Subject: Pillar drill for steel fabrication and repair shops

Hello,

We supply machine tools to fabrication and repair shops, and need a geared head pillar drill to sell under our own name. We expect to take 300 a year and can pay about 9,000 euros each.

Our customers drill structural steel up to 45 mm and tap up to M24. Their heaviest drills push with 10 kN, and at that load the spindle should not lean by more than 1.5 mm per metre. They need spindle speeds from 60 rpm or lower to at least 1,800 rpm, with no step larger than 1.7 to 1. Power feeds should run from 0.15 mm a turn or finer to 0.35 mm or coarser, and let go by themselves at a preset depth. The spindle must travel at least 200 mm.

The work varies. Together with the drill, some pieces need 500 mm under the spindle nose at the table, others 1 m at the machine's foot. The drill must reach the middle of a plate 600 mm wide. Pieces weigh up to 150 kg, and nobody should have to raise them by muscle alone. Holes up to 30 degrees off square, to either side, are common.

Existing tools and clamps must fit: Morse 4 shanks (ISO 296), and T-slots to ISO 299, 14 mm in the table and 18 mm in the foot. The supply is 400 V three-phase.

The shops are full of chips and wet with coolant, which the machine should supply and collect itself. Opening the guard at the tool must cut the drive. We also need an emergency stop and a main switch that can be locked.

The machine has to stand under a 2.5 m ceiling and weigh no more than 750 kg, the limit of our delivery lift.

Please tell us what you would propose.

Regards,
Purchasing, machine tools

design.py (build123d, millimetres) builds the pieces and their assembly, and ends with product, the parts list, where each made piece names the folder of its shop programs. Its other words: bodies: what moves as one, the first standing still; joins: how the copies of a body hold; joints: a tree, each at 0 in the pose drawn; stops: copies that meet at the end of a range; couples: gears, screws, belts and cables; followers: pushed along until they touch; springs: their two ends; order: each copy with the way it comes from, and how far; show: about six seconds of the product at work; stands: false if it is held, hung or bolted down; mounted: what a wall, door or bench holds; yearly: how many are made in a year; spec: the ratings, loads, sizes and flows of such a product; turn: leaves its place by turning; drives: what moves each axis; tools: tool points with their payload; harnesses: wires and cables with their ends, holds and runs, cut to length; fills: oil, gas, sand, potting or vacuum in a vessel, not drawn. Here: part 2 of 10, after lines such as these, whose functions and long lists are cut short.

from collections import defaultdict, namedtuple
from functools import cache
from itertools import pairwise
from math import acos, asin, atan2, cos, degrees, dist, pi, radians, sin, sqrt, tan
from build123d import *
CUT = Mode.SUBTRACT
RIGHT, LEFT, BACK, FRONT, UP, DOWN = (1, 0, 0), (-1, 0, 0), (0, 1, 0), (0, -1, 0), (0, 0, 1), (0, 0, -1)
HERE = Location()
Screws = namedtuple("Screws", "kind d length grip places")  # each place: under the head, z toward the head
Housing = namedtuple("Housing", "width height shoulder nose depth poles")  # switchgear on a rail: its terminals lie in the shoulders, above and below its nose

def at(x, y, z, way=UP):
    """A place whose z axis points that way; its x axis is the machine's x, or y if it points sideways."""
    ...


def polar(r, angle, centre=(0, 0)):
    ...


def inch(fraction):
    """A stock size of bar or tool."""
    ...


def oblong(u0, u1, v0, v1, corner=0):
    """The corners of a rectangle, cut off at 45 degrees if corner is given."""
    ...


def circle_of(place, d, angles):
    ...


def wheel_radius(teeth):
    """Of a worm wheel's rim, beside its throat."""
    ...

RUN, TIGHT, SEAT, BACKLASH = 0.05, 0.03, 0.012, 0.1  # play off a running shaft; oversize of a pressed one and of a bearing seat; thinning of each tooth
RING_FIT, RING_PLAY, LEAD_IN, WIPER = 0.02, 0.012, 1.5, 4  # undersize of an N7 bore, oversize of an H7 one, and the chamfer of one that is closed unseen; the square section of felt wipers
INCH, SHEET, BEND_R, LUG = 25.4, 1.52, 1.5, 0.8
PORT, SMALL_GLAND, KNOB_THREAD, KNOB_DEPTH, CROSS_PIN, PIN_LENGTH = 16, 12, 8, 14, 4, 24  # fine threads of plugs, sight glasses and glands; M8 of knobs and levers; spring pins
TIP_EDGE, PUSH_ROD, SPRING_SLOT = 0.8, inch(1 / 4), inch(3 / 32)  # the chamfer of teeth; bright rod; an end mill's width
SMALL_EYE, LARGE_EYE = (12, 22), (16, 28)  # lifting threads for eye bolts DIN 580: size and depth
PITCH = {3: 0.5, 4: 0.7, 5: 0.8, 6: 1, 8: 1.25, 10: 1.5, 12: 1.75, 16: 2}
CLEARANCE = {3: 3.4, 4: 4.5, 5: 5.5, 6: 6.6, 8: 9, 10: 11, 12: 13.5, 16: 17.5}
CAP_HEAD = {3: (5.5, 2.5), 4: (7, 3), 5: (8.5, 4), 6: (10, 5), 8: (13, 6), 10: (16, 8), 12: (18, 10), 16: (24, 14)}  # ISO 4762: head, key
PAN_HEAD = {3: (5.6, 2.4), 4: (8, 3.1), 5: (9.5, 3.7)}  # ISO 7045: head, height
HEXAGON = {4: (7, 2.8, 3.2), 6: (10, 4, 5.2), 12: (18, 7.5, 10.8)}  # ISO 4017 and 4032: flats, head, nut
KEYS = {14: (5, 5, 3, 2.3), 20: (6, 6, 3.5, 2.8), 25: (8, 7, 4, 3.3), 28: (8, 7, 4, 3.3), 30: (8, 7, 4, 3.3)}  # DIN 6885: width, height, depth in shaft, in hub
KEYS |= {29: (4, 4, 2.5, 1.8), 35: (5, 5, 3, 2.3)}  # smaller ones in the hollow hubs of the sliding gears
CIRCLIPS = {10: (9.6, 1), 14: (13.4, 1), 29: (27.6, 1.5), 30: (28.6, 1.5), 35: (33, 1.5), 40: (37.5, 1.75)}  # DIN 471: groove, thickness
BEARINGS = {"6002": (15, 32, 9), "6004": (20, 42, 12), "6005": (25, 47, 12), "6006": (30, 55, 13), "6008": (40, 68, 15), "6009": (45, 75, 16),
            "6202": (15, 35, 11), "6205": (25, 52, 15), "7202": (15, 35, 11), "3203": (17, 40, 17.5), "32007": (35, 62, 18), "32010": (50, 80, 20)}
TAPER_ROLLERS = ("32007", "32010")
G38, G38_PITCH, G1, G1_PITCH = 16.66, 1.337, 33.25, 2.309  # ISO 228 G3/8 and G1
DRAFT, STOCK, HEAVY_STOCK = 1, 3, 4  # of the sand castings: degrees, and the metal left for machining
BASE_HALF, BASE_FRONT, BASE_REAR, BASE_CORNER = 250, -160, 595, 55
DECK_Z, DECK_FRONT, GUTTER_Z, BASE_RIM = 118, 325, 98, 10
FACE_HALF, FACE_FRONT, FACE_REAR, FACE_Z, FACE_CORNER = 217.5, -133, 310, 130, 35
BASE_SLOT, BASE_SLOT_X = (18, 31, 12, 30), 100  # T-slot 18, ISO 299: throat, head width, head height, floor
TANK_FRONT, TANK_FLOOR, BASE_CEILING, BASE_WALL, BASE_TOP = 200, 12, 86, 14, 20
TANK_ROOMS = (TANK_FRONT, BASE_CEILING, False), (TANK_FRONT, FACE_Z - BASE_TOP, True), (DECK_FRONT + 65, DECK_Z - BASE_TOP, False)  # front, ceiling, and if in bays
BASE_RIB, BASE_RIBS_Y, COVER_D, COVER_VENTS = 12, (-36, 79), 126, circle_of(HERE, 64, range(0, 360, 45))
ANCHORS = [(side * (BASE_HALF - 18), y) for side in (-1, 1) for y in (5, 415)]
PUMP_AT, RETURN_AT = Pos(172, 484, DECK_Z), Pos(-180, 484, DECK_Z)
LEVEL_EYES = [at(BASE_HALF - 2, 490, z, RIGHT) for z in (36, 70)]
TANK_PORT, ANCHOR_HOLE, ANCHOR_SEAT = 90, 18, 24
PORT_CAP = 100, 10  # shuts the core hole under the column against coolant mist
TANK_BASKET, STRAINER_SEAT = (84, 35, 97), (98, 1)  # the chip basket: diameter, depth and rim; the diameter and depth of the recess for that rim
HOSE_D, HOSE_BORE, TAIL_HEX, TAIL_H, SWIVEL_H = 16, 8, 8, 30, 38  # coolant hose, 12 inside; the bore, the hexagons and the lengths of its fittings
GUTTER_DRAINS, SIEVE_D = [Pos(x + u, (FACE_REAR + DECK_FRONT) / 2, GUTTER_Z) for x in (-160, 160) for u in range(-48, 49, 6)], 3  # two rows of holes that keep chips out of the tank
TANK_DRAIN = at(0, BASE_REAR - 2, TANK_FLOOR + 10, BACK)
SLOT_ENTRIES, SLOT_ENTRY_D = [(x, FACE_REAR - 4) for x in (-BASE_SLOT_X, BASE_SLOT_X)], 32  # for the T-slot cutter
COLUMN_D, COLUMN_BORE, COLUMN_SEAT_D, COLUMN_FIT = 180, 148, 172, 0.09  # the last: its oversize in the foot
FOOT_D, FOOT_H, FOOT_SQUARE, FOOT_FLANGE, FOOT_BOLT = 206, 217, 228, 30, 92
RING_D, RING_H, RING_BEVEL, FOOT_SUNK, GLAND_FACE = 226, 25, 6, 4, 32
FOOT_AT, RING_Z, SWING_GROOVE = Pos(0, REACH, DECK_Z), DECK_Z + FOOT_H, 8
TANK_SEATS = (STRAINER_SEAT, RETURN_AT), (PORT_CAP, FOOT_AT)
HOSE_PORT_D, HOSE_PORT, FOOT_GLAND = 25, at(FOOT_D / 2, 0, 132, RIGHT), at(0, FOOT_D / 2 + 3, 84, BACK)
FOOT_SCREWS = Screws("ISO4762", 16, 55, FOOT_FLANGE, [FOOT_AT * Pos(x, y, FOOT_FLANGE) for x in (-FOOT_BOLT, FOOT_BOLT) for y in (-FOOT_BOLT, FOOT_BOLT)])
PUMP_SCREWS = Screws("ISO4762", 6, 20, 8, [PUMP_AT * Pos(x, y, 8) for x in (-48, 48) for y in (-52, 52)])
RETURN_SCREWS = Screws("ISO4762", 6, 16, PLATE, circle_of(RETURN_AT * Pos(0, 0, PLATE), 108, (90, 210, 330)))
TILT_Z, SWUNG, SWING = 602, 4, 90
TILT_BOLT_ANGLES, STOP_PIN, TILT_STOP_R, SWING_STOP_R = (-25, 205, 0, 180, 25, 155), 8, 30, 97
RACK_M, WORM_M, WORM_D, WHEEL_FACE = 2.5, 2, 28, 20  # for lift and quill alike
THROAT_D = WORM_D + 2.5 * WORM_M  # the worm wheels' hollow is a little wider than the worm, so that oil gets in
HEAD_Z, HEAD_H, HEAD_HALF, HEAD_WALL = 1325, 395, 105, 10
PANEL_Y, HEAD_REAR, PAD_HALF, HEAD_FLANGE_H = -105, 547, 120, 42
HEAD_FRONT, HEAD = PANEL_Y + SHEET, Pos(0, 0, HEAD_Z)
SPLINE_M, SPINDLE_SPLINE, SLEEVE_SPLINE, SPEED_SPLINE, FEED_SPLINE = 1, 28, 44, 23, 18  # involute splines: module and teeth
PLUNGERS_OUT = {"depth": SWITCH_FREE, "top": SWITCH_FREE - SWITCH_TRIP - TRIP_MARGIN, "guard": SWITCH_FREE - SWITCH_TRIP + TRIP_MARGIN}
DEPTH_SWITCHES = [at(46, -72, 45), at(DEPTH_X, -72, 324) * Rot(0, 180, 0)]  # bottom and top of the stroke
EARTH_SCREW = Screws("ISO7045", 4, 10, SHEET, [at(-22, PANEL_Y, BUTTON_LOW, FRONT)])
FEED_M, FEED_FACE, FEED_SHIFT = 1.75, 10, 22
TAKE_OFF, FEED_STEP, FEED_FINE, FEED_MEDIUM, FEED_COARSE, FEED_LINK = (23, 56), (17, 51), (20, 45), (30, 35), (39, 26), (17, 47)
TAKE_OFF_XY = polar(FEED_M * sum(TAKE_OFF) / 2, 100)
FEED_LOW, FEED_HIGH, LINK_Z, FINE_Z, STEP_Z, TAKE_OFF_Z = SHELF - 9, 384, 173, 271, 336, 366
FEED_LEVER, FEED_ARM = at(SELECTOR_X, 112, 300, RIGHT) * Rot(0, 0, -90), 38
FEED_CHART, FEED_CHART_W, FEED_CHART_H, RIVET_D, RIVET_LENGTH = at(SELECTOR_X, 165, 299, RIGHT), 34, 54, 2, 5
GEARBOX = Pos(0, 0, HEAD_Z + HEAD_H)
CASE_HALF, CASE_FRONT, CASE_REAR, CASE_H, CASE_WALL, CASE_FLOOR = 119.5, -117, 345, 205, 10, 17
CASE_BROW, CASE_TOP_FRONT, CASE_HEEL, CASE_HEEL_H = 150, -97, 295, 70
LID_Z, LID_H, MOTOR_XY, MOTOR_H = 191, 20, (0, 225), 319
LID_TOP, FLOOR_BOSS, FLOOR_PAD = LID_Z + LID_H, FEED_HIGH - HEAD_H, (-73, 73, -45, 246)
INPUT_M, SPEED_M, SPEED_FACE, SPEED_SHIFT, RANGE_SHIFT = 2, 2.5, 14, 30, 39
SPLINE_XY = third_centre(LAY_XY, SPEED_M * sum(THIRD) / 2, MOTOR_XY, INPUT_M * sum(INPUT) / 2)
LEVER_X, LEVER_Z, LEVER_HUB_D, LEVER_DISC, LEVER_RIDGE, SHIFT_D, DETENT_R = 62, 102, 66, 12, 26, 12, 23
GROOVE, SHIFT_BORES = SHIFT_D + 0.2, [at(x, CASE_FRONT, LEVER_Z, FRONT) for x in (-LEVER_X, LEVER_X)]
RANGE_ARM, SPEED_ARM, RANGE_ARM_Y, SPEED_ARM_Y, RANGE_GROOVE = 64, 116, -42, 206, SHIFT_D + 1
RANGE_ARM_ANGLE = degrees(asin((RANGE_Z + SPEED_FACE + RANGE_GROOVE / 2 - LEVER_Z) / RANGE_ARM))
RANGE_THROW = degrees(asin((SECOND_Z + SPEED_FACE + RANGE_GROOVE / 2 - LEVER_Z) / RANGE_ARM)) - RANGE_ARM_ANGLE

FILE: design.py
SPEED_THROW = degrees(asin(SPEED_SHIFT / SPEED_ARM))
DETENT_DISC_D, DETENT_DISC_T = 60, 3  # hardened, behind each hub
RANGE_DISC, SPEED_LEVER = (p * Pos(0, 0, DETENT_DISC_T) for p in SHIFT_BORES)
RANGE_LEVER, DETENT_DISCS = RANGE_DISC * Rot(0, 0, -RANGE_THROW / 2), [RANGE_DISC * Rot(0, 0, 180), SPEED_LEVER]
DISC_SCREWS = Screws("ISO10642", 4, 10, DETENT_DISC_T, [p * Pos(x, 0) for p in DETENT_DISCS for x in (-20, 20)])
RANGE_ARM_AT = at(-LEVER_X, RANGE_ARM_Y, LEVER_Z, FRONT) * Rot(0, 0, RANGE_ARM_ANGLE)
SPEED_ARM_AT = at(LEVER_X, SPEED_ARM_Y, LEVER_Z, BACK) * Rot(0, 0, 180)
FEED_ARM_AT = FEED_LEVER * Pos(0, 0, -35) * Rot(0, 0, -90)
RANGE_HUB, SPEED_HUB, FEED_HUB = 33, 22, 12.8
SHIMS = [RANGE_ARM_AT * at(0, 0, RANGE_HUB + 1.2, DOWN), SPEED_ARM_AT * Pos(0, 0, -1.2)]  # on the cast faces that the arms run against


def arm_pin(hub):
    return at(0, 0, hub - 6, BACK)


RANGE_PIN, SPEED_PIN, FEED_PIN = RANGE_ARM_AT * arm_pin(RANGE_HUB), SPEED_ARM_AT * arm_pin(SPEED_HUB), FEED_ARM_AT * arm_pin(FEED_HUB)
RANGE_SHAFT, SPEED_SHAFT, FEED_SHAFT = (RANGE_LEVER, RANGE_PIN, RANGE_HUB - 6.5), (SPEED_LEVER, SPEED_PIN, 6), (FEED_LEVER, FEED_PIN, 6.5)  # and how far each goes past its pin
SPEED_SHOE, FEED_SHOE, ARM_T, SHOE_PIN = (14.4, 30), (22.4, 22), 10, 8  # the shoes' reach and width
SHOES = [GEARBOX * RANGE_ARM_AT * Pos(RANGE_ARM, 0) * Rot(0, 0, -RANGE_ARM_ANGLE), GEARBOX * SPEED_ARM_AT * Pos(SPEED_ARM, 0), HEAD * FEED_ARM_AT * Pos(FEED_ARM, 0)]
LEVERS = [GEARBOX * RANGE_LEVER, GEARBOX * SPEED_LEVER, HEAD * FEED_LEVER]
SOCKET_D, SOCKET_DEPTH, LEVER_SOCKET, HUB_PIN, HUB_BORE = 13, 17, Pos(0, -20, 22) * Rot(82, 0, 0), at(0, 0, 20, RIGHT), 28  # on a lever hub
DETENT_BALL, DETENT_SPRING, DETENT_FLOOR = 8, (5.05, 7.55), 27  # the spring presses with 110 to 120 N
DEEP_DETENT, SHALLOW_DETENT = 7, 4.5  # they hold 6 N m against the 1.8 of a hanging speed or range cluster, and 2.4 against the 0.4 of the feed cluster
DETENT_Z = [sqrt(DETENT_BALL**2 - hole**2) / 2 for hole in (DEEP_DETENT, DEEP_DETENT, SHALLOW_DETENT)]
DETENT_SEAT = [z + sqrt(DETENT_BALL**2 - DETENT_SPRING[0] ** 2) / 2 for z in DETENT_Z]
CASE_SCREWS = Screws("ISO4762", 10, 35, CASE_FLOOR, [Pos(x, y, CASE_FLOOR) for x in (-88, 88) for y in (-36, 264)])
CASE_DOWELS, CASE_DOWEL = [Pos(-88, -16, -12), Pos(88, 244, -12)], (8, 24)  # they guide the case before it meets the feed shafts' bearings
LID_SCREWS = Screws("ISO4762", 8, 20, 6, [Pos(x, y, LID_Z + 6) for x in (-104, 104) for y in (-76, 28, 235, 326)])
LID_DOWELS = [Pos(104, -60, LID_Z - 12), Pos(-104, 219, LID_Z - 12)]
LID_JACKS, JACK_THREAD = [Pos(-p.position.X, p.position.Y, CASE_H) for p in LID_DOWELS], 8  # two of its own screws push the lid off its sealant here
LID_EYES = Screws("ISO4026", SMALL_EYE[0], 16, 0, [Pos(x, -30, LID_TOP) for x in (-72, 72)])  # set screws shut its two lifting threads
MOTOR_AT, MOTOR_LEAD = Pos(*MOTOR_XY, LID_TOP), at(-124, 64, 130, BACK)  # the mouth of its gland
MOTOR_SCREWS = Screws("ISO4017", 12, 30, 13, circle_of(MOTOR_AT * Pos(0, 0, 13), 215, (45, 135, 225, 315)))  # IEC 100 B5
MOTOR_EYE = at(0, 106, 200, BACK)  # its lifting thread
MOTOR_END, PINION_WASHER = at(0, 0, -60, DOWN), (11, 34, 3)  # a screw in the shaft's centre hole, DIN 332 M10, clamps the pinion against the shoulder
PINION_END = MOTOR_AT * MOTOR_END * Pos(0, 0, 0.5)
PINION_SCREW = Screws("ISO4762", 10, 20, PINION_WASHER[2], [PINION_END * Pos(0, 0, PINION_WASHER[2])])
CAP_SCREWS = Screws("ISO4762", 5, 16, 7, circle_of(Pos(0, 0, LID_TOP + 7), 82, (90, 210, 330)))
SPEED_PLATE, BADGE_AT, BADGE_W, BADGE_H, BADGE_T, BADGE_BEVEL = at(0, CASE_FRONT, 0, FRONT), at(CASE_HALF, 110, 104, RIGHT), 160, 62, 6, 3
SPEED_PLATE_SCREWS = Screws("ISO7045", 4, 8, SHEET, [SPEED_PLATE * Pos(x, z, SHEET) for x in (-113, 113) for z in (9, CASE_BROW - 8)])
OIL_PUMP_AT, OIL_PIPE_XY, OIL_PIPE_D = at(*SPLINE_XY, FLOOR_BOSS, DOWN), (-64, 236), inch(1 / 4)
OIL_SPOUT, OIL_PIPE_WALL, OIL_PIPE_BEND, UNION_AT, UNION_SEAT = (54, -80, 159), 0.8, 16, Pos(*OIL_PIPE_XY, CASE_FLOOR), 7
UNION_TOP, OLIVE, SEALING_RING = 14, (OIL_PIPE_D, 8.5, 3), (10.2, 16, 1)
STRAINER_AT = Pos(10, 198, CASE_FLOOR)  # the pump draws through it
OIL_PORTS = [Pos((OIL_PUMP_AT.inverse() * p * Pos(0, 0, FLOOR_BOSS - CASE_FLOOR)).position) for p in (STRAINER_AT, UNION_AT)]  # intake and outlet
O_RING_CORD, O_RING_GROOVE, PUMP_RING, PORT_RING = 2, (2.7, 1.55), 20, 11  # width and depth of the grooves; bores of the rings
OIL_PUMP_SCREWS = Screws("ISO4762", 5, 20, 10, circle_of(OIL_PUMP_AT * Pos(0, 0, 10), 58, (-60, 120)))
OIL_PLUGS = [Pos(70, 20, LID_TOP), at(-CASE_HALF, 80, 33, LEFT)]  # filler and drain
OIL_EYE, PICKUP_ANGLE, PICKUP_GAP, PICKUP_REACH = at(-CASE_HALF, 30, 46, LEFT), -50, 0.8, 21.5  # the speed pickup points at the take-off gear's axis
PICKUP_FOOT = Pos(*TAKE_OFF_XY, FLOOR_BOSS) * Rot(0, 0, PICKUP_ANGLE) * Pos(0, -FEED_M * (TAKE_OFF[1] / 2 + 1) - PICKUP_GAP - PICKUP_REACH)
PICKUP_EYE, PICKUP_HALF, PICKUP_TOE = at(0, 0, TAKE_OFF_Z + FEED_FACE / 2 - FEED_HIGH, FRONT), 14, 18  # on its bracket
PICKUP_AT = PICKUP_FOOT * PICKUP_EYE
PICKUP_SCREWS = Screws("ISO7045", 4, 8, SHEET, [PICKUP_FOOT * at(x, PICKUP_TOE - 6, -SHEET, DOWN) for x in (-8, 8)])

# ---------------------------------------------------------------- chuck guard (head coordinates)
SHIELD_T, SHIELD_HALF, SHIELD_FRONT, SHIELD_CORNER, SHIELD_REAR = 3, 136, -138, 38, 8
SHIELD_LOW, SHIELD_H, SHIELD_DROP = -218, 155, 90
GUARD_RISE, GUARD_FOOT = 8, SHIELD_LOW - 2  # a rising table meets the bar's foot, and lifts the guard in its holder: 2 of this travel open the guard switch, and the rest is for the motor's run-on
GUARD_BAR, GUARD_BAR_R, GUARD_PLAY, GUARD_BAR_TOP, GUARD_X, GUARD_SWING = inch(5 / 8), 1.5, 0.2, 238, -130, 90
BAR_FLUTE, BAR_FLUTE_PITCH = 1.2, 10
GUARD_Y = SHIELD_FRONT - SHIELD_HALF + SHIELD_CORNER - GUARD_X - GUARD_BAR / sqrt(2)
HOLDER_AT = Pos(GUARD_X, GUARD_Y)
GUARD = HOLDER_AT * Rot(0, 0, 45)
HOLDER_LOW, HOLDER_TOP, HOLDER_D, SWIVEL_LOW, SWIVEL_TOP, SWIVEL_D, SWIVEL_HEAD = -6, 46, 40, -32, 61, 28, 36  # the swivel works the switch below the holder
GUARD_THUMB, GUARD_PIN = at(0, -GUARD_BAR / 2 - 11.5, 53.5, FRONT), at(-GUARD_BAR / 2 - 0.4, 0, 20, LEFT)
SWIVEL_CAM, FRICTION_RING, FRICTION_RING_Z = SWIVEL_D / 2 - 2, 24.6, 34  # the flat's distance from the axis; the groove of the O-ring that keeps the guard where it is put
GUARD_SWITCH = at(GUARD_X, GUARD_Y + SWIVEL_CAM + PLUNGERS_OUT["guard"], HOLDER_LOW - 14, FRONT)
LIMIT_SWITCHES = dict(zip(PLUNGERS_OUT, (*DEPTH_SWITCHES, GUARD_SWITCH)))
FLAT_ANGLE, FLAT_ENDS, FLAT_RAMP = 45, (-23.5, -15), 20  # the flat faces the switch while the guard is shut and down, and forces it open within 15 degrees, or by its lower ramp
GUARD_SLOT, GUARD_SLOT_SIZE = at(-7, 0, GUARD_PIN.position.Z + (GUARD_RISE - 1) / 2, LEFT), (31.8, GUARD_RISE + 6.3, 2.5)  # the floor of the slot in which the swivel's pin runs
HOLDER_SCREWS = Screws("ISO4762", 6, 35, 25, [at(-HEAD_HALF - 25, -82, z, LEFT) for z in (16, 40)])
GUARD_SWITCH_SCREWS = Screws("ISO4762", 4, 35, 28, [GUARD_SWITCH * at(x, -14, -14, FRONT) for x in (-11, 11)])
SHIELD_SCREWS = Screws("ISO7045", 4, 12, SHIELD_T, [GUARD * at(GUARD_BAR / 2 + SHIELD_T, 0, SHIELD_LOW + z, RIGHT) for z in (25, 80, 135)])
SHIELD_KNOBS = [at(side[0] * SHIELD_HALF, -40, SHIELD_LOW + SHIELD_H - 28, side) for side in (LEFT, RIGHT)]

# ---------------------------------------------------------------- cabinet (from the middle of its back; x to the right and y up as seen through its door)
CAB_W, CAB_H, CAB_DEPTH, CAB_LIP, DOOR_DEPTH, DOOR_GAP = 474, 532, 136, 16, 18, 2
CABINET = Location(Plane((0, HEAD_REAR, 1524), x_dir=LEFT, z_dir=BACK))
DOOR_FACE = CAB_DEPTH + DOOR_GAP + DOOR_DEPTH
CHASSIS_T, STANDOFF = 2.28, 12
CHASSIS_AT, CHASSIS_Z = Pos(0, 0, SHEET + STANDOFF), SHEET + STANDOFF + CHASSIS_T
CABLE_PORT, CABLE_PORT_D = Pos(0, -222), 56  # behind the lowest duct
CABINET_SCREWS = Screws("ISO4762", 8, 16, SHEET, [Pos(x, y, SHEET) for x in (-107, 107) for y in (-230, 150)])
CHASSIS_SCREWS = Screws("ISO7045", 5, 8, CHASSIS_T, [Pos(x, y, CHASSIS_Z) for x in (-168, 128) for y in (-122, 214)])
ROW_Y, RAIL_LEFT, RAIL_H, RAIL_HOLE, RAIL_PITCH, DUCT_HOLES, CHASSIS_EDGES = (154, -13, -158), -191, 7.5, 12, 25, (-150, 150), (-213, 176, -245, 245)
RAILS = [(ROW_Y[0], 225), (ROW_Y[1], 340), (ROW_Y[2], 340)]
RAIL_SCREWS = Screws("ISO7045", 4, 6, 1, [Pos(RAIL_LEFT + x, y, CHASSIS_Z + 1) for y, length in RAILS for x in (RAIL_HOLE, length - RAIL_HOLE)])
DUCT_H, DUCT_W, WIDE_DUCT_W, CROSS_DUCT, SIDE_DUCT, DUCT_PITCH = 48, 20, 32, 344, 486, 15
DUCT_X, DUCT_Y, LEFT_DUCT, RIGHT_DUCT = -20, (233, 68, -96, -227), -203, 163
*CROSS_DUCTS, WIDE_DUCT = [Pos(DUCT_X, y, CHASSIS_Z) for y in DUCT_Y]
SIDE_DUCTS = [Pos(x, 0, CHASSIS_Z) * Rot(0, 0, 90) for x in (LEFT_DUCT, RIGHT_DUCT)]
SLEEVE_Y = (-45, -15, -180)  # where the wires of the pole switch, the motor and the isolator leave the right duct
DUCT_SCREWS = Screws("ISO7045", 4, 6, 1.5, [p * Pos(x, 0, 1.5) for p in (*CROSS_DUCTS, WIDE_DUCT, *SIDE_DUCTS) for x in DUCT_HOLES])


def on_rail(row, x):
    return Pos(x, ROW_Y[row], CHASSIS_Z + RAIL_H)


MOTOR_BREAKERS, LIFT_BREAKER = [on_rail(0, -150), on_rail(0, -105)], on_rail(0, -55.5)  # QF1, QF2; QF3
CONTACTORS = [on_rail(1, -167), on_rail(1, -117), on_rail(2, 86), on_rail(1, -72), on_rail(1, -27), on_rail(0, -1)]  # KM1 to KM6
TERMINALS = [on_rail(2, x + 6.2 * k) for x, count in ((-183, 10), (-47, 18)) for k in range(count)]
FUSE_TERMINALS = [on_rail(2, -119 + 8 * k) for k in range(9)]
CONTROLLER, RECTIFIER, TRANSFORMER = on_rail(1, 83), on_rail(2, 130), Pos(98, ROW_Y[0], CHASSIS_Z)
BREAKER, MINIATURE, CONTACTOR = Housing(44.6, 86, 50, 45, 68, 3), Housing(53.6, 78, 46, 45, 64, 3), Housing(44.6, 72, 56, 38, 74, 4)
TERMINAL, FUSE, BRIDGE = Housing(6.1, 44, 35, 14, 40, 1), Housing(7.9, 54, 41, 14, 46, 1), Housing(22, 56, 30, 26, 38, 2)
END_CLAMP = Housing(4.6, 40, 28, 14, 33, 0)
AUXILIARY, TAPS = Housing(24, 44, 22, 16, 22, 2), Housing(64, 92, 86, 56, 86, 8)  # on a contactor's nose, and on the transformer
COIL_ENTRIES = {name: at(x, CONTACTOR.height / 2, 16, BACK) for name, x in (("A1", -11), ("A2", 11))}
TRANSFORMER_SCREWS = Screws("ISO7045", 5, 8, 2, [TRANSFORMER * Pos(x, y, 2) for x in (-43, 43) for y in (-42, 42)])
BOARD_Z, BOARD_T, BOARD_W, BOARD_H, BOARD_ROW, BOARD_PITCH = 8, 1.6, 100, 82, 35, 5.08
BOARD_TERMINALS = {  # the middle of each block, the edge that it faces, and its nets from pin 1
    "J1": (-33, BACK, ("FORWARD", "STOP", "REVERSE", "JOG")), "J2": (-11, BACK, ("RAISE", "LOWER", "BOTTOM", "TOP")),
    "J3": (11, BACK, ("HANDLE", "POLES_SET", "TAP", "READY")), "J4": (33, BACK, ("+24V", "0V", "AC18_F", "AC18_N")),
    "J5": (-28, FRONT, ("COILS", "RUN_FORWARD", "RUN_REVERSE")), "J6": (-6, FRONT, ("RUN_PUMP", "RUN_UP", "RUN_DOWN", "DOOR_OK")),
    "J7": (28, FRONT, ("CLUTCH_ON", "CLUTCH", "0V"))}
BOARD_SCREWS = Screws("ISO7045", 3, 6, BOARD_T, [CONTROLLER * Pos(x, y, BOARD_Z + BOARD_T) for x in (-45, 45) for y in (-20, 20)])
SIDE_SWITCHES, ISOLATOR = [at(CAB_W / 2, y, 100, RIGHT) for y in (-81, 6)], at(CAB_W / 2, -178, 96, RIGHT)  # SX1, SX2; QS1
DOOR, HINGE_Y, SEAL_H = at(0, 0, DOOR_FACE, DOWN), 179, DOOR_GAP + DOOR_DEPTH - SHEET
HINGES = [Pos(6 - CAB_W / 2, y, DOOR_FACE - 7) for y in (-HINGE_Y, HINGE_Y)]
POUCH = (220, 330, 1.5)  # for the circuit diagram, inside the door
DOOR_EARTH_SCREW, FLOOR_TIE = Screws("ISO7045", 4, 10, SHEET, [Pos(-180, -222, DOOR_FACE)]), at(-155, SHEET - CAB_H / 2, 85, BACK)
STUD_NUT_H, STUD_NUTS = 2.2, [p * at(0, 0, -SHEET, DOWN) for p in (HEAD * EARTH_SCREW.places[0], CABINET * DOOR_EARTH_SCREW.places[0])]
EARTH_NUTS = [p * Pos(0, 0, STUD_NUT_H + LUG) for p in STUD_NUTS]
CHASSIS_EARTH_SCREW = Screws("ISO7045", 5, 10, LUG, [Pos(38, 185, CHASSIS_Z + LUG)])  # locked by a nut behind the plate
EARTH_BAR, EARTH_BAR_HALF, EARTH_BAR_W, EARTH_BAR_H = Pos(70, SHEET - CAB_H / 2, 110), 46, 10, 12  # on a bare patch of the cabinet's floor, with a way for each earth wire
EARTH_WAYS = {name: at(7.5 * k, EARTH_BAR_H / 2, -EARTH_BAR_W / 2, DOWN) for k, name in enumerate(("door", "lift", "pump", "panel", "head", "plate", "coils", "motor", "supply"), -4)}
EARTH_BAR_SCREWS = Screws("ISO7045", 5, 12, SHEET, [EARTH_BAR * at(x, -SHEET, 0, FRONT) for x in (-40, 40)])
CHASSIS_THREADS = (RAIL_SCREWS, DUCT_SCREWS, TRANSFORMER_SCREWS, CHASSIS_EARTH_SCREW)
LOCK, TONGUE_Z = Pos(CAB_W / 2 - 38, 0, DOOR_FACE), CAB_DEPTH - SHEET - DOOR_FACE
TONGUE_SCREW = Screws("ISO7045", 5, 8, 0.2, [LOCK * at(0, 0, TONGUE_Z - 3, DOWN)])
DOOR_SWITCH, DOOR_PLUNGER = Pos(165, SHEET - CAB_H / 2, CAB_DEPTH - 5), Pos(0, 40, -20)
DOOR_SWITCH_SCREWS = Screws("ISO7045", 4, 8, SHEET, [DOOR_SWITCH * at(x, -SHEET, -18, FRONT) for x in (-14, 14)])
CABINET_GLANDS = [at(-20, -CAB_H / 2, 85, FRONT), at(205, -CAB_H / 2, 50, FRONT), at(RIGHT_DUCT, CAB_H / 2, 50, BACK)]  # lift, supply, spindle motor


# ================================================================ features, used inside BuildPart
def listed(places):
    return [places] if isinstance(places, Location) else list(places)


def outline(points, r=0):
    """A polygon as a sketch; a third number rounds that corner, r all the others."""
    if sum(a[0] * b[1] - a[1] * b[0] for a, b in zip(points, [*points[1:], points[0]])) < 0:
        points = points[::-1]
    with BuildSketch() as sketch:
        Polygon(*[p[:2] for p in points], align=None)
        for p in points:
            if radius := p[2] if len(p) > 2 else r:
                fillet(sketch.vertices().sort_by_distance((*p[:2], 0))[0], radius)
    return sketch.sketch


def prism(section, z0, z1, places=HERE, mode=Mode.ADD, r=0):
    """Extrudes a sketch, or a list of corners, from z0 to z1 at each place."""
    section = outline(section, r) if isinstance(section, list) else section
    with BuildPart() as tool:
        extrude(Pos(0, 0, z0) * section, z1 - z0, dir=UP)
    add([p * s for p in listed(places) for s in tool.solids()], mode=mode)


def block(x0, x1, y0, y1, z0, z1, places=HERE, mode=Mode.ADD, r=0):
    prism(oblong(x0, x1, y0, y1), z0, z1, places, mode, r)


def drafted(section, z0, z1, places=HERE, mode=Mode.ADD, r=0, angle=DRAFT, edge=0):
    """Extrudes from z0 to z1, narrowing by a casting's draft; edge rounds the far rim."""
    section = outline(section, r) if isinstance(section, list) else section
    with BuildPart() as tool:
        extrude([Pos(0, 0, z0) * (face if face.normal_at().Z * (z1 - z0) > 0 else -face) for face in section.faces()], abs(z1 - z0), taper=angle)
        if edge:
            fillet(tool.edges().filter_by_position(Axis.Z, z1 - 0.01, z1 + 0.01), edge)
    add([p * s for p in listed(places) for s in tool.solids()], mode=mode)


def parted(section, low, parting, high, places=HERE, r=0, edge=0):
    """A body that draws both ways from the parting of its mould."""
    for end in (low, high):
        drafted(section, parting, end, places, r=r, edge=edge)


def lean(height):
    return abs(height) * tan(radians(DRAFT))


def tapered(u0, u1, low, parting, high, r=0):
    """The corners of a section that draws both ways from the parting."""
    down, up = lean(parting - low), lean(high - parting)
    return [(u0 + down, low, r), (u1 - down, low, r), (u1, parting, 0), (u1 - up, high, r), (u0 + up, high, r), (u0, parting, 0)]


def moulded(x0, x1, y0, y1, low, parting, high, r):
    """A block that draws both ways from the parting; r rounds its edges along y."""
    with BuildPart() as tool:
        prism(tapered(x0, x1, low, parting, high, r), -y1, -y0, FACING)
        prism(tapered(y0, y1, low - 1, parting, high + 1), x0, x1, ACROSS, Mode.INTERSECT)
    add(tool.part)


def lying_ends(low, high, reach):
    """Gives draft to both ends of a round on the z axis that is moulded lying, parted at y = 0."""
    prism([(y, z, r) for z, y, r in tapered(low - lean(reach), high + lean(reach), -reach, 0, reach)], -reach, reach, ACROSS, Mode.INTERSECT)


def inside_corners(solid):
    """The edges at which two faces meet in a sharp hollow corner."""
    sides, corners = {}, ShapeList()
    for face in solid.faces():
        for edge in face.edges():
            sides.setdefault(edge, []).append(face)
    for edge, faces in sides.items():
        if len(faces) == 2 and edge.length > 0.01:
            a, b = (face.normal_at(edge @ 0.5) for face in faces)
            if a.get_angle(b) > 12 and solid.is_inside(edge @ 0.5 + (a - b).normalized() * 0.1):
                corners.append(edge)
    return corners


def spun(points, places=HERE, mode=Mode.ADD):
    """Revolves a section of (radius, z) corners about the z axis of each place."""
    with BuildPart() as tool:
        revolve(Plane.XZ * outline(points), Axis.Z)
    add([p * tool.part for p in listed(places)], mode=mode)


def disc(d, z0, z1, places=HERE, mode=Mode.ADD):
    with Locations(*[p * Pos(0, 0, (z0 + z1) / 2) for p in listed(places)]):
        Cylinder(d / 2, abs(z1 - z0), mode=mode)


def bore(d, z0, z1, places=HERE):
    disc(d, z0, z1, places, CUT)


def ring(inner, outer, z0, z1, places=HERE, mode=Mode.ADD):
    spun(oblong(inner / 2, outer / 2, z0, z1), places, mode)


def drilled(d, depth, places=HERE, start=0):
    """A blind hole down the z axis of each place, which ends in the drill's point."""
    spun([(0, start), (d / 2, start), (d / 2, -depth), (0, -depth - 0.3 * d)], places, CUT)


def lead_in(d, places, size=LEAD_IN):
    """The chamfer at the mouth of a bore down the z axis of each place."""
    spun([(0, 0), (d / 2 + size, 0), (d / 2, -size), (0, -size)], places, CUT)


def turned(z0, steps, places=HERE, edge=0.5):
    """A stepped round from z0: each step is a diameter and the z at which it ends. Both ends are chamfered."""
    points, z = [], z0
    for d, end in steps:
        points += [(d / 2, z), (d / 2, end)]
        z = end
    first, last = points[0][0], points[-1][0]
    spun([(0, z0), (first - edge, z0), (first, z0 + edge), *points[1:-1], (last, z - edge), (last - edge, z), (0, z)], places)


def seen_from(origin, places):
    return [origin.inverse() * p for p in listed(places)]


def tapped(d, depth, places=HERE, start=0):
    """A blind thread at its major diameter, with the core hole three pitches deeper."""
    core, floor = (d - PITCH[d]) / 2, depth + 3 * PITCH[d]
    spun([(0, start), (d / 2, start), (d / 2, -depth), (core, -depth), (core, -floor), (0, -floor - 0.6 * core)], places, CUT)


def tap_for(screws, origin=HERE):
    tapped(screws.d, screws.length + 2 * PITCH[screws.d], seen_from(origin, screws.places), -screws.grip)


def thread_for(screws, origin=HERE):
    """Threads right through a wall."""
    bore(screws.d, -screws.length - 4, -screws.grip, seen_from(origin, screws.places))


def holes_for(screws, origin=HERE, sunk=0):
    """Clearance holes, countersunk for such screws, or counterbored if sunk is given."""
    places, d = seen_from(origin, screws.places), screws.d
    bore(CLEARANCE[d], -screws.grip, 0, places)
    if screws.kind == "ISO10642":
        spun([(0, 0), (1.12 * d, 0), (0, -1.12 * d)], places, CUT)
    if sunk:
        bore(CAP_HEAD[d][0] + 1, 0, sunk, places)


def t_slot(size):
    throat, head, height, floor = size
    half = [(throat / 2, 1), (throat / 2, height - floor), (head / 2, height - floor), (head / 2, -floor)]
    return half + [(-u, v) for u, v in half[::-1]]


def slot(length, width):
    with BuildSketch() as sketch:
        SlotOverall(length, width, rotation=90)
    return sketch.sketch


def stop_groove(r, middle, swing):
    """The groove that lets a stop pin at radius r swing so far to each side."""
    with BuildSketch() as sketch:
        SlotArc(Edge.make_circle(r, start_angle=middle - swing, end_angle=middle + swing), STOP_PIN + 0.4)
    return sketch.sketch


def key_place(d, z):
    """The floor of a keyseat on the +x side of a shaft."""
    return at(d / 2 - KEYS[d][2], 0, z, RIGHT)


def keyseat(d, z, length):
    prism(slot(length, KEYS[d][0]), 0, 10, key_place(d, z), CUT)


def keyed_bore(d, z0, z1):
    width, _, _, depth = KEYS[d]
    bore(d, z0, z1)
    block(0, d / 2 + depth, -width / 2, width / 2, z0, z1, mode=CUT)


def spline_section(teeth, hub=False):
    with BuildSketch() as sketch:
        add(gear_section(SPLINE_M, teeth, shift=RUN * hub, backlash=RUN * (not hub)))
        if hub:
            Circle(spline_bore(teeth) / 2)
    return sketch.sketch


def spline_bore(teeth):
    return SPLINE_M * (teeth - 1)


def spline_root(teeth):
    return SPLINE_M * (teeth - 2.5)


def two_flats(d, across):
    with BuildSketch() as sketch:
        Circle(d / 2)
        Rectangle(across, d + 2, mode=Mode.INTERSECT)
    return sketch.sketch


def hexagon(flats):
    return [polar(flats / sqrt(3), a) for a in range(0, 360, 60)]


def fluted(d, count, flute):
    with BuildSketch() as sketch:
        Circle(d / 2)
        with PolarLocations(d / 2 + flute / 4, count):
            Circle(flute / 2, mode=CUT)
    return sketch.sketch


def involute(m, teeth, shift, backlash, tip):
    """The root radius of teeth of 20 degrees, and three points of a flank: radius, and angle from the tooth's middle."""
    pressure, pitch = radians(20), m * teeth / 2
    base, root = pitch * cos(pressure), pitch - m * (1.25 - shift)
    at_base = (m * (pi / 2 + 2 * shift * tan(pressure)) - backlash) / (2 * pitch) + tan(pressure) - pressure
    start = max(base, root)
    flank = [(r, degrees(at_base - tan(acos(base / r)) + acos(base / r))) for r in (start, 0.55 * start + 0.45 * tip, tip)]
    if start - root < 0.2:
        flank[0] = (root, flank[0][1])
    return root, flank


def gear_section(m, teeth, phase=0, shift=0, backlash=BACKLASH):
    """Involute teeth, 2.25 modules deep; the middle of one lies at the angle phase."""
    root, flank = involute(m, teeth, shift, backlash, m * teeth / 2 + m * (1 + shift))
    with BuildSketch() as sketch:
        edges = []
        for k in range(teeth):
            middle = phase + k * 360 / teeth
            rising, falling = ([polar(r, middle + side * a) for r, a in flank] for side in (-1, 1))
            feet = [polar(root, middle + a) for a in (-flank[0][1], flank[0][1], 360 / teeth - flank[0][1])]
            edges += [Edge.make_three_point_arc(*rising), Edge.make_line(rising[2], falling[2]), Edge.make_three_point_arc(*falling), Edge.make_line(feet[1], feet[2])]
            if flank[0][0] > root:
                edges += [Edge.make_line(feet[0], rising[0]), Edge.make_line(falling[0], feet[1])]
        add(Face(Wire(edges)))
    return sketch.sketch


def teeth_on(m, teeth, z0, z1, phase=0, shift=0):
    prism(gear_section(m, teeth, phase, shift), z0, z1)


def wheel_rim(gear, low=0):
    """Teeth from z = low, with their tips chamfered so that they slide into mesh."""
    teeth_on(gear.module, gear.count, low, low + gear.face, gear.phase)
    tip = gear.module * (gear.count / 2 + 1)
    for z, inward in ((low, 1), (low + gear.face, -1)):
        spun([(tip - 2 * TIP_EDGE, z - inward * TIP_EDGE), (tip + TIP_EDGE, z - inward * TIP_EDGE), (tip + TIP_EDGE, z + inward * 2 * TIP_EDGE)], mode=CUT)


def hub_on(d, web, end):
    """A hub that stands on a gear's side, with a fillet."""
    way = 1 if end > web else -1
    spun([(0, web - way), (d / 2 + 2, web - way), (d / 2 + 2, web), (d / 2, web, 1.5), (d / 2, end - way / 2), (d / 2 - 0.5, end), (0, end)])


def throat_rise(z):
    """How much higher a worm wheel's teeth stand at z than in the middle of its face."""
    return THROAT_D / 2 - sqrt(THROAT_D**2 / 4 - z**2)

def worm_wheel_blank(teeth):
    """A rim about z = 0, hollowed to wrap round the worm."""
    with BuildPart() as blank:
        Cylinder(wheel_radius(teeth), WHEEL_FACE)
        Torus(WORM_M * (teeth / 2 + 1) + THROAT_D / 2, THROAT_D / 2, mode=CUT)
    return blank.part


def worm_wheel_teeth(teeth, phase):
    """Throated, right-handed teeth: each space follows the worm's round and its lead, so the two touch along a line."""
    sections = []
    for z in (WHEEL_FACE * k / 6 for k in range(-3, 4)):
        _, flank = involute(WORM_M, teeth, throat_rise(z) / WORM_M, 2 * BACKLASH, wheel_radius(teeth) + 0.1)
        left, right = ([(*polar(r, degrees(2 * z / WORM_D / teeth) + side * (180 / teeth - a)), z) for r, a in flank] for side in (-1, 1))
        sections.append(Face(Wire([Edge.make_three_point_arc(*left), Edge.make_line(left[2], right[2]), Edge.make_three_point_arc(*right[::-1]), Edge.make_line(right[0], left[0])])))
    with BuildPart() as space:
        loft(sections)
    add(worm_wheel_blank(teeth), rotation=(0, 0, phase))
    add([Rot(0, 0, phase + (k + 0.5) * 360 / teeth) * space.part for k in range(teeth)], mode=CUT)


def rack_gap(m):
    """One tooth space of a rack: u from the pitch line toward the tips, v along the rack."""
    half, slope = (pi * m / 2 + BACKLASH) / 2, tan(radians(20))
    return [(u * m, side * (half + u * m * slope)) for u, side in ((-1.25, -1), (1.2, -1), (1.2, 1), (-1.25, 1))]


def worm_thread(turns, phase):
    """Cuts a right-handed single start; at z = 0 the groove lies at the angle phase."""
    lead = pi * WORM_M
    with BuildPart() as groove:
        with BuildLine() as path:
            Helix(lead, lead, WORM_D / 2)
        sweep(Plane.XZ * Pos(WORM_D / 2, 0) * outline(rack_gap(WORM_M)), path.line, is_frenet=True)
    for k in range(-turns, turns):
        add(Rot(0, 0, phase) * Pos(0, 0, k * lead) * groove.part, mode=CUT, clean=False)


def pipe(points, d, inner, r):
    """A tube along straights with bends of radius r."""
    with BuildLine() as path:
        FilletPolyline(*points, radius=r)
    with BuildSketch(Plane(points[0], z_dir=Vector(points[1]) - Vector(points[0]))) as section:
        Circle(d / 2)
        Circle(inner / 2, mode=CUT)
    sweep(section.sketch, path.wire())


def channel(width, depth, lip=0):
    """The section of a sheet on v = 0 with both sides bent up, and a lip bent inward on each if one is given."""
    t, r, bend, span = SHEET, BEND_R, SHEET + BEND_R, width / 2
    rim = [(span, depth, bend), (span - lip, depth), (span - lip, depth - t), (span - t, depth - t, r)] if lip else [(span, depth), (span - t, depth)]
    half = [(span, 0, bend), *rim, (span - t, t, r)]
    return half + [(-p[0], *p[1:]) for p in half[::-1]]


def tray(width, height, depth):
    """A sheet tray on z = 0, with four walls bent up."""
    t, bend = SHEET, SHEET + BEND_R
    for span, length, turn in ((width / 2, height / 2, 0), (height / 2, width / 2, 90)):
        sides = [Rot(0, 0, turn + a) for a in (0, 180)]
        prism(channel(2 * span, depth), bend - length, length - bend, sides[0] * FACING)
        block(span - t, span, t + 0.2 - length, length - t - 0.2, bend, depth, sides)


ACROSS = at(0, 0, 0, RIGHT)  # sections drawn in y and z, extruded along x
FACING = at(0, 0, 0, FRONT)  # sections drawn in x and z, extruded toward the front


# ================================================================ standard parts
def make_screw(screws):
    d, length = screws.d, screws.length
    with BuildPart() as part:
        spun([(0, 0), (d / 2, 0), (d / 2, 0.5 - length), (d / 2 - 0.5, -length), (0, -length)])
        if screws.kind == "ISO4762":
            head, key = CAP_HEAD[d]
            spun([(0, 0), (head / 2, 0), (head / 2, 0.9 * d), (0.45 * head, d), (0, d)])
            prism(hexagon(key), 0.45 * d, d, mode=CUT)
        elif screws.kind == "ISO4017":
            prism(hexagon(HEXAGON[d][0]), 0, HEXAGON[d][1])
        elif screws.kind == "ISO7045":
            head, high = PAN_HEAD[d]
            spun([(0, 0), (head / 2, 0), (head / 2, 0.45 * high), (0.3 * head, high), (0, high)])
            block(-0.26 * head, 0.26 * head, -0.4, 0.4, 0.4 * high, high, [HERE, Rot(0, 0, 90)], CUT)
        else:
            if screws.kind == "ISO10642":
                spun([(0, 0), (1.12 * d, 0), (0, -1.12 * d)])
            prism(hexagon(0.55 * d), -0.45 * d, 0, mode=CUT)
    return part.part


def make_nut(d, flats, height):
    with BuildPart() as part:
        prism(hexagon(flats), 0, height)
        bore(d, 0, height)
    return part.part


@cache
def make_ring(inner, outer, height):
    """A washer, bush, seal, or the room that a coil spring takes."""
    with BuildPart() as part:
        ring(inner, outer, 0, height)
    return part.part


def make_bush(inner, hole, height):
    return make_ring(inner, hole + TIGHT, height)


def ball_row(code, play=0, mode=Mode.ADD):
    """Where the balls stand into the inner raceway, and keep the rings together"""
    d, outside, width = BEARINGS[code]
    if code not in TAPER_ROLLERS:
        ring(d + 0.32 * (outside - d) - 0.8 - 2 * play, outside - 1, 0.4 * width - play, 0.6 * width + play, mode=mode)


def make_inner_ring(code):
    d, outside, width = BEARINGS[code]
    with BuildPart() as part:
        ring(d, d + 0.32 * (outside - d), 0, width)
        ball_row(code, RUN, CUT)
    return part.part


def make_outer_ring(code):
    d, outside, width = BEARINGS[code]
    with BuildPart() as part:
        ring(d + 0.32 * (outside - d) + 2 * RUN, outside, 0, width)
        ball_row(code)
    return part.part


def make_pin(d, length):
    with BuildPart() as part:
        turned(0, [(d, length)], edge=0.1 * d)
    return part.part


@cache
def make_spring_pin(d, length):
    with BuildPart() as part:
        turned(0, [(d, length)], edge=0.1 * d)
        bore(0.6 * d, 0, length)
        block(0, d, -0.05 * d, 0.05 * d, 0, length, Rot(0, 0, 45), CUT)
    return part.part


def make_drive_rivet():
    r = (RIVET_D + 2 * TIGHT) / 2
    with BuildPart() as part:
        spun([(0, -RIVET_LENGTH), (r - 0.2, -RIVET_LENGTH), (r, 0.6 - RIVET_LENGTH), (r, 0), (1.85, 0), (1.85, 1.3, 1.2), (0, 1.3)])
    return part.part


def make_ball(d):
    with BuildPart() as part:
        Sphere(d / 2)
    return part.part


def make_key(d, length):
    with BuildPart() as part:
        prism(slot(length, KEYS[d][0]), 0, KEYS[d][1])
    return part.part


def make_circlip(d):
    groove, thick = CIRCLIPS[d]
    with BuildPart() as part:
        ring(groove, 1.1 * d + 3, 0, thick)
        block(0, d, -1, 1, 0, thick, mode=CUT)
    return part.part


def circlip_groove(d, z):
    """For a circlip that lies from z upward."""
    ring(CIRCLIPS[d][0], d + 1, z - 0.05, z + CIRCLIPS[d][1] + 0.05, mode=CUT)


def make_lock_nut(d, outside, height):
    with BuildPart() as part:
        spun([(d / 2, 0), (0.41 * outside, 0), (outside / 2, 1.5), (outside / 2, height), (d / 2, height)])
        block(outside / 2 - 2, outside, -2, 2, 0, height, [Rot(0, 0, a) for a in range(0, 360, 90)], CUT)
    return part.part


def make_lever_knob(length=44):
    with BuildPart() as part:
        spun([(0, 0), (7.5, 0), (13.5, length, 11), (0, length)])
        bore(KNOB_THREAD, 0, KNOB_DEPTH)
    return part.part


def make_thumb_screw(d, length, head):
    with BuildPart() as part:
        turned(-length, [(d, 0), (2 * d, 5)])
        prism(fluted(head, 12, 3), 4, 12)
    return part.part


def make_star_knob():
    with BuildPart() as part:
        turned(0, [(16, 11)])
        prism(fluted(32, 8, 7), 10, 22)
        bore(KNOB_THREAD, 0, KNOB_DEPTH)
    return part.part


def make_plug():
    with BuildPart() as part:
        turned(-8, [(16, 0), (21, 2)])
        prism(hexagon(17), 2, 8)
    return part.part


def make_filler_plug():
    with BuildPart() as part:
        turned(-8, [(PORT, 0), (21, 3)])
        prism(hexagon(8), -4, 3, mode=CUT)
    return part.part


def make_breather():
    with BuildPart() as part:
        add(make_plug())
        bore(5, -8, 6)
        bore(2, -10, 10, at(0, 0, 4.5, FRONT))
    return part.part


def make_sight_glass():
    with BuildPart() as part:
        turned(-8, [(16, 0), (21, 2)])
        prism(hexagon(19), 2, 6)
        bore(13, 4, 6)
    return part.part


def make_gland(d, cable, height=19):
    with BuildPart() as part:
        turned(-8, [(d, 0), (d - 1, height)], edge=1)
        prism(hexagon(d + 3), 0, 3.5)
        prism(fluted(d + 4, 8, 3), 6, height - 3)
        bore(cable, -8, height)
    return part.part


def make_tie_mount():
    with BuildPart() as part:
        block(-9.5, 9.5, -9.5, 9.5, 0, 1.5, r=2)
        block(-4, 4, -4, 4, 1.5, 5)
        block(-4, 4, -2, 2, 1.5, 3.5, mode=CUT)
    return part.part


def make_drain_bush():
    with BuildPart() as part:
        turned(-12, [(G1, 1)])
        prism(hexagon(36), 0, TAIL_HEX)
        bore(G38, -12, TAIL_HEX)
    return part.part


def make_hose_tail():
    with BuildPart() as part:
        turned(-10, [(G38, 0), (14, TAIL_HEX + 2), (HOSE_D + 3, TAIL_H)])
        prism(hexagon(22), 0, TAIL_HEX)
        bore(HOSE_BORE, -10, TAIL_H)
    return part.part


def make_swivel_body():
    with BuildPart() as part:
        turned(-10, [(G38, 0), (21, 16)])
        prism(hexagon(22), 0, TAIL_HEX)
        bore(HOSE_BORE, -10, 0)
        bore(12, 0, 16)
        bore(16.1, 7.9, 12.1)
    return part.part


def make_swivel_tail():
    with BuildPart() as part:
        turned(0.5, [(12 - RUN, 8), (16, 12), (12 - RUN, 17), (HOSE_D + 3, SWIVEL_H)])
        bore(HOSE_BORE, 0, SWIVEL_H)
    return part.part


def make_hose_grommet():
    with BuildPart() as part:
        turned(-12, [(HOSE_PORT_D + 0.4, 8.2), (31, 10.5)])
        bore(HOSE_D + 4, -12, 11)
    return part.part


def make_port_cap():
    d, height = PORT_CAP
    with BuildPart() as part:
        turned(-height, [(d + 0.3, 0)], edge=1)
        bore(d - 5, -height, -2.5)
    return part.part


def make_chip_basket(d, depth, rim):
    r, thick, wall = d / 2, STRAINER_SEAT[1], 0.6
    with BuildPart() as part:
        spun([(0, -depth), (r - 2, -depth, 4), (r, -thick), (rim / 2, -thick), (rim / 2, 0), (r - wall, 0), (r - 2 - wall, wall - depth, 4 - wall), (0, wall - depth)])
        block(r - 6, r + 2, -0.5, 0.5, wall + 5 - depth, -8, [Rot(0, 0, a) for a in range(0, 360, 10)], CUT)
    return part.part


def make_o_ring(d, cord=O_RING_CORD):
    """As it lies in its groove."""
    with BuildPart() as part:
        with Locations((0, 0, O_RING_GROOVE[1] / 2)):
            Torus((d + cord) / 2, cord / 2)
    return part.part


def make_oiler():
    with BuildPart() as part:
        turned(-6, [(6 + TIGHT, 0)])
        spun([(0, -6), (1, -6), (1, -1), (2, 0), (0, 0)], mode=CUT)
    return part.part


# ================================================================ base, column and coolant
def base_outline(inset):
    return oblong(inset - BASE_HALF, BASE_HALF - inset, BASE_FRONT + inset, BASE_REAR - inset, BASE_CORNER - 0.6 * inset)


def base_rooms(y0, y1, bays=False):
    """The plan of the rooms between the base's ribs, or of the bays that rise from them under the work face"""
    with BuildSketch() as plan:
        add(outline(base_outline(BASE_WALL)))
        add(outline(oblong(-BASE_HALF, BASE_HALF, y0, y1)), mode=Mode.INTERSECT)
        with Locations(*[(0, y) for y in BASE_RIBS_Y]):
            Rectangle(2 * BASE_HALF, BASE_RIB, mode=CUT)
        with Locations((-BASE_SLOT_X, 0), (BASE_SLOT_X, 0)):
            Rectangle(*((56, 2 * BASE_REAR) if bays else (BASE_RIB, 2 * TANK_FRONT)), mode=CUT)
        with Locations(*ANCHORS):
            Rectangle(60, 94, mode=CUT)
        if bays:
            add(outline(oblong(20 - FACE_HALF, FACE_HALF - 20, FACE_FRONT + 18, FACE_REAR - 18, FACE_CORNER - 12)), mode=Mode.INTERSECT)
        fillet(plan.vertices(), 10)
    return plan.sketch


def base_pattern():
    """Moulded face down, and parted at the floor."""
    rim, cast_top = BASE_HALF - BASE_RIM, DECK_Z - 2
    gutter, face = oblong(-rim, rim, BASE_FRONT + BASE_RIM, DECK_FRONT, BASE_CORNER - 6), oblong(-FACE_HALF, FACE_HALF, FACE_FRONT, FACE_REAR, FACE_CORNER)
    with BuildPart() as part:
        drafted(base_outline(0), -HEAVY_STOCK, cast_top, r=10, edge=3)
        drafted([*gutter[:3], (rim, DECK_FRONT), (-rim, DECK_FRONT), gutter[-1]], cast_top, GUTTER_Z, mode=CUT, r=7, angle=2 * DRAFT)
        drafted([*face[:3], (FACE_HALF, FACE_REAR), (-FACE_HALF, FACE_REAR), face[-1]], GUTTER_Z, FACE_Z + HEAVY_STOCK, r=6)
        fillet(inside_corners(part.part), 4)
        deck = base_outline(5.5)[3:7]
        drafted([(deck[0][0], DECK_FRONT + 3), *deck, (deck[3][0], DECK_FRONT + 3)], cast_top, DECK_Z + HEAVY_STOCK, r=9, angle=50)
    return part.part


def rib_cores():
    with BuildPart() as part:
        drafted(base_rooms(BASE_FRONT, TANK_FRONT - BASE_RIB), -HEAVY_STOCK, BASE_CEILING, edge=5)
        drafted(base_rooms(BASE_FRONT, TANK_FRONT - BASE_RIB, True), -HEAVY_STOCK, FACE_Z - BASE_TOP, edge=5)
        prism([(-88, -HEAVY_STOCK), (88, -HEAVY_STOCK), (79, 5, 6), (-79, 5, 6)], -BASE_FRONT - 2 * BASE_WALL, 1 - BASE_FRONT, FACING)
    return part.part


def tank_core():
    with BuildPart() as part:
        for front, ceiling, bays in TANK_ROOMS:
            with BuildPart():
                prism(base_rooms(front, BASE_REAR, bays), TANK_FLOOR, ceiling)
                bore(40, -200, 0, FOOT_SCREWS.places)  # pillars
                fillet(edges().filter_by(Plane.XY), 5)
        disc(TANK_PORT, BASE_CEILING - DECK_Z - 6, HEAVY_STOCK, [PUMP_AT, RETURN_AT, FOOT_AT])
    return part.part


def anchor_cores():
    with BuildPart() as part:
        drafted([(-38, ANCHOR_SEAT, 7), (38, ANCHOR_SEAT, 7), (30, 76, 20), (-30, 76, 20)], 19, -19, angle=0, edge=4)
    return [Pos(x, y) * Rot(0, 0, 0 if x > 0 else 180) * ACROSS * part.part for x, y in ANCHORS]


def make_base():
    with BuildPart() as part:
        add(base_pattern())
        add([rib_cores(), tank_core(), *anchor_cores()], mode=CUT)
        for y, z in ((BASE_FRONT, -HEAVY_STOCK), (BASE_FRONT, FACE_Z), (DECK_FRONT, DECK_Z)):
            block(-BASE_HALF, BASE_HALF, y, BASE_REAR, z, z + HEAVY_STOCK, mode=CUT)
        prism(t_slot(BASE_SLOT), 4 - FACE_REAR, 2 - FACE_FRONT, [at(x, 0, FACE_Z, FRONT) for x, _ in SLOT_ENTRIES], CUT)
        bore(SLOT_ENTRY_D, FACE_Z - BASE_SLOT[3], FACE_Z, [Pos(*xy) for xy in SLOT_ENTRIES])
        bore(ANCHOR_HOLE, 0, ANCHOR_SEAT, [Pos(*xy) for xy in ANCHORS])
        bore(SIEVE_D, BASE_CEILING - GUTTER_Z, 4, GUTTER_DRAINS)
        bore(PORT, -BASE_WALL, 0, [*LEVEL_EYES, TANK_DRAIN])
        bore(24, 0, 2, [*LEVEL_EYES, TANK_DRAIN])
        for (d, depth), place in TANK_SEATS:
            bore(d, -depth, 0, place)
        for screws in (FOOT_SCREWS, PUMP_SCREWS, RETURN_SCREWS):
            tap_for(screws)
    return part.part


def foot_pattern():
    """Moulded lying, and parted through its axis."""
    r, half, top = FOOT_D / 2, FOOT_SQUARE / 2, FOOT_FLANGE + 3
    with BuildPart() as part:
        prism(tapered(-half, half, -half, 0, half, 8), -2 * STOCK, top)
        prism([(y, z, *more) for z, y, *more in tapered(-STOCK - lean(half), top, -half, 0, half, 2)], -half, half, ACROSS, Mode.INTERSECT)
        spun([(0, 20), (r + 8, 20), (r + 8, FOOT_FLANGE), (r, FOOT_FLANGE + 5, 8), (r, FOOT_H - 24, 3), (r + 2, FOOT_H - 21), (r + 2, FOOT_H + 2 * STOCK), (0, FOOT_H + 2 * STOCK)])
        lying_ends(-2 * STOCK, FOOT_H + STOCK, half + 1)
        spun([(0, -8), (24, -8), (24, -4), (17, 1, 4), (17, 8, 2), (0, 8.5)], HOSE_PORT)
        spun([(0, -9), (21, -9), (21, -6), (14, -2, 4), (13, STOCK), (0, STOCK)], FOOT_GLAND)
    return part.part


def make_column_foot():
    with BuildPart() as part:
        add(foot_pattern())
        disc(2 * FOOT_SQUARE, 0, FOOT_H, mode=Mode.INTERSECT)
        bore(COLUMN_SEAT_D, 0, FOOT_H)
        prism(stop_groove(SWING_STOP_R, 270, SWING), FOOT_H - SWING_GROOVE, FOOT_H, mode=CUT)  # spares the lift cable
        bore(HOSE_PORT_D, -30, 9, HOSE_PORT)
        bore(PORT, -30, 0, FOOT_GLAND)
        bore(GLAND_FACE, 0, STOCK, FOOT_GLAND)
        holes_for(FOOT_SCREWS, FOOT_AT, sunk=FOOT_SUNK)
    return part.part
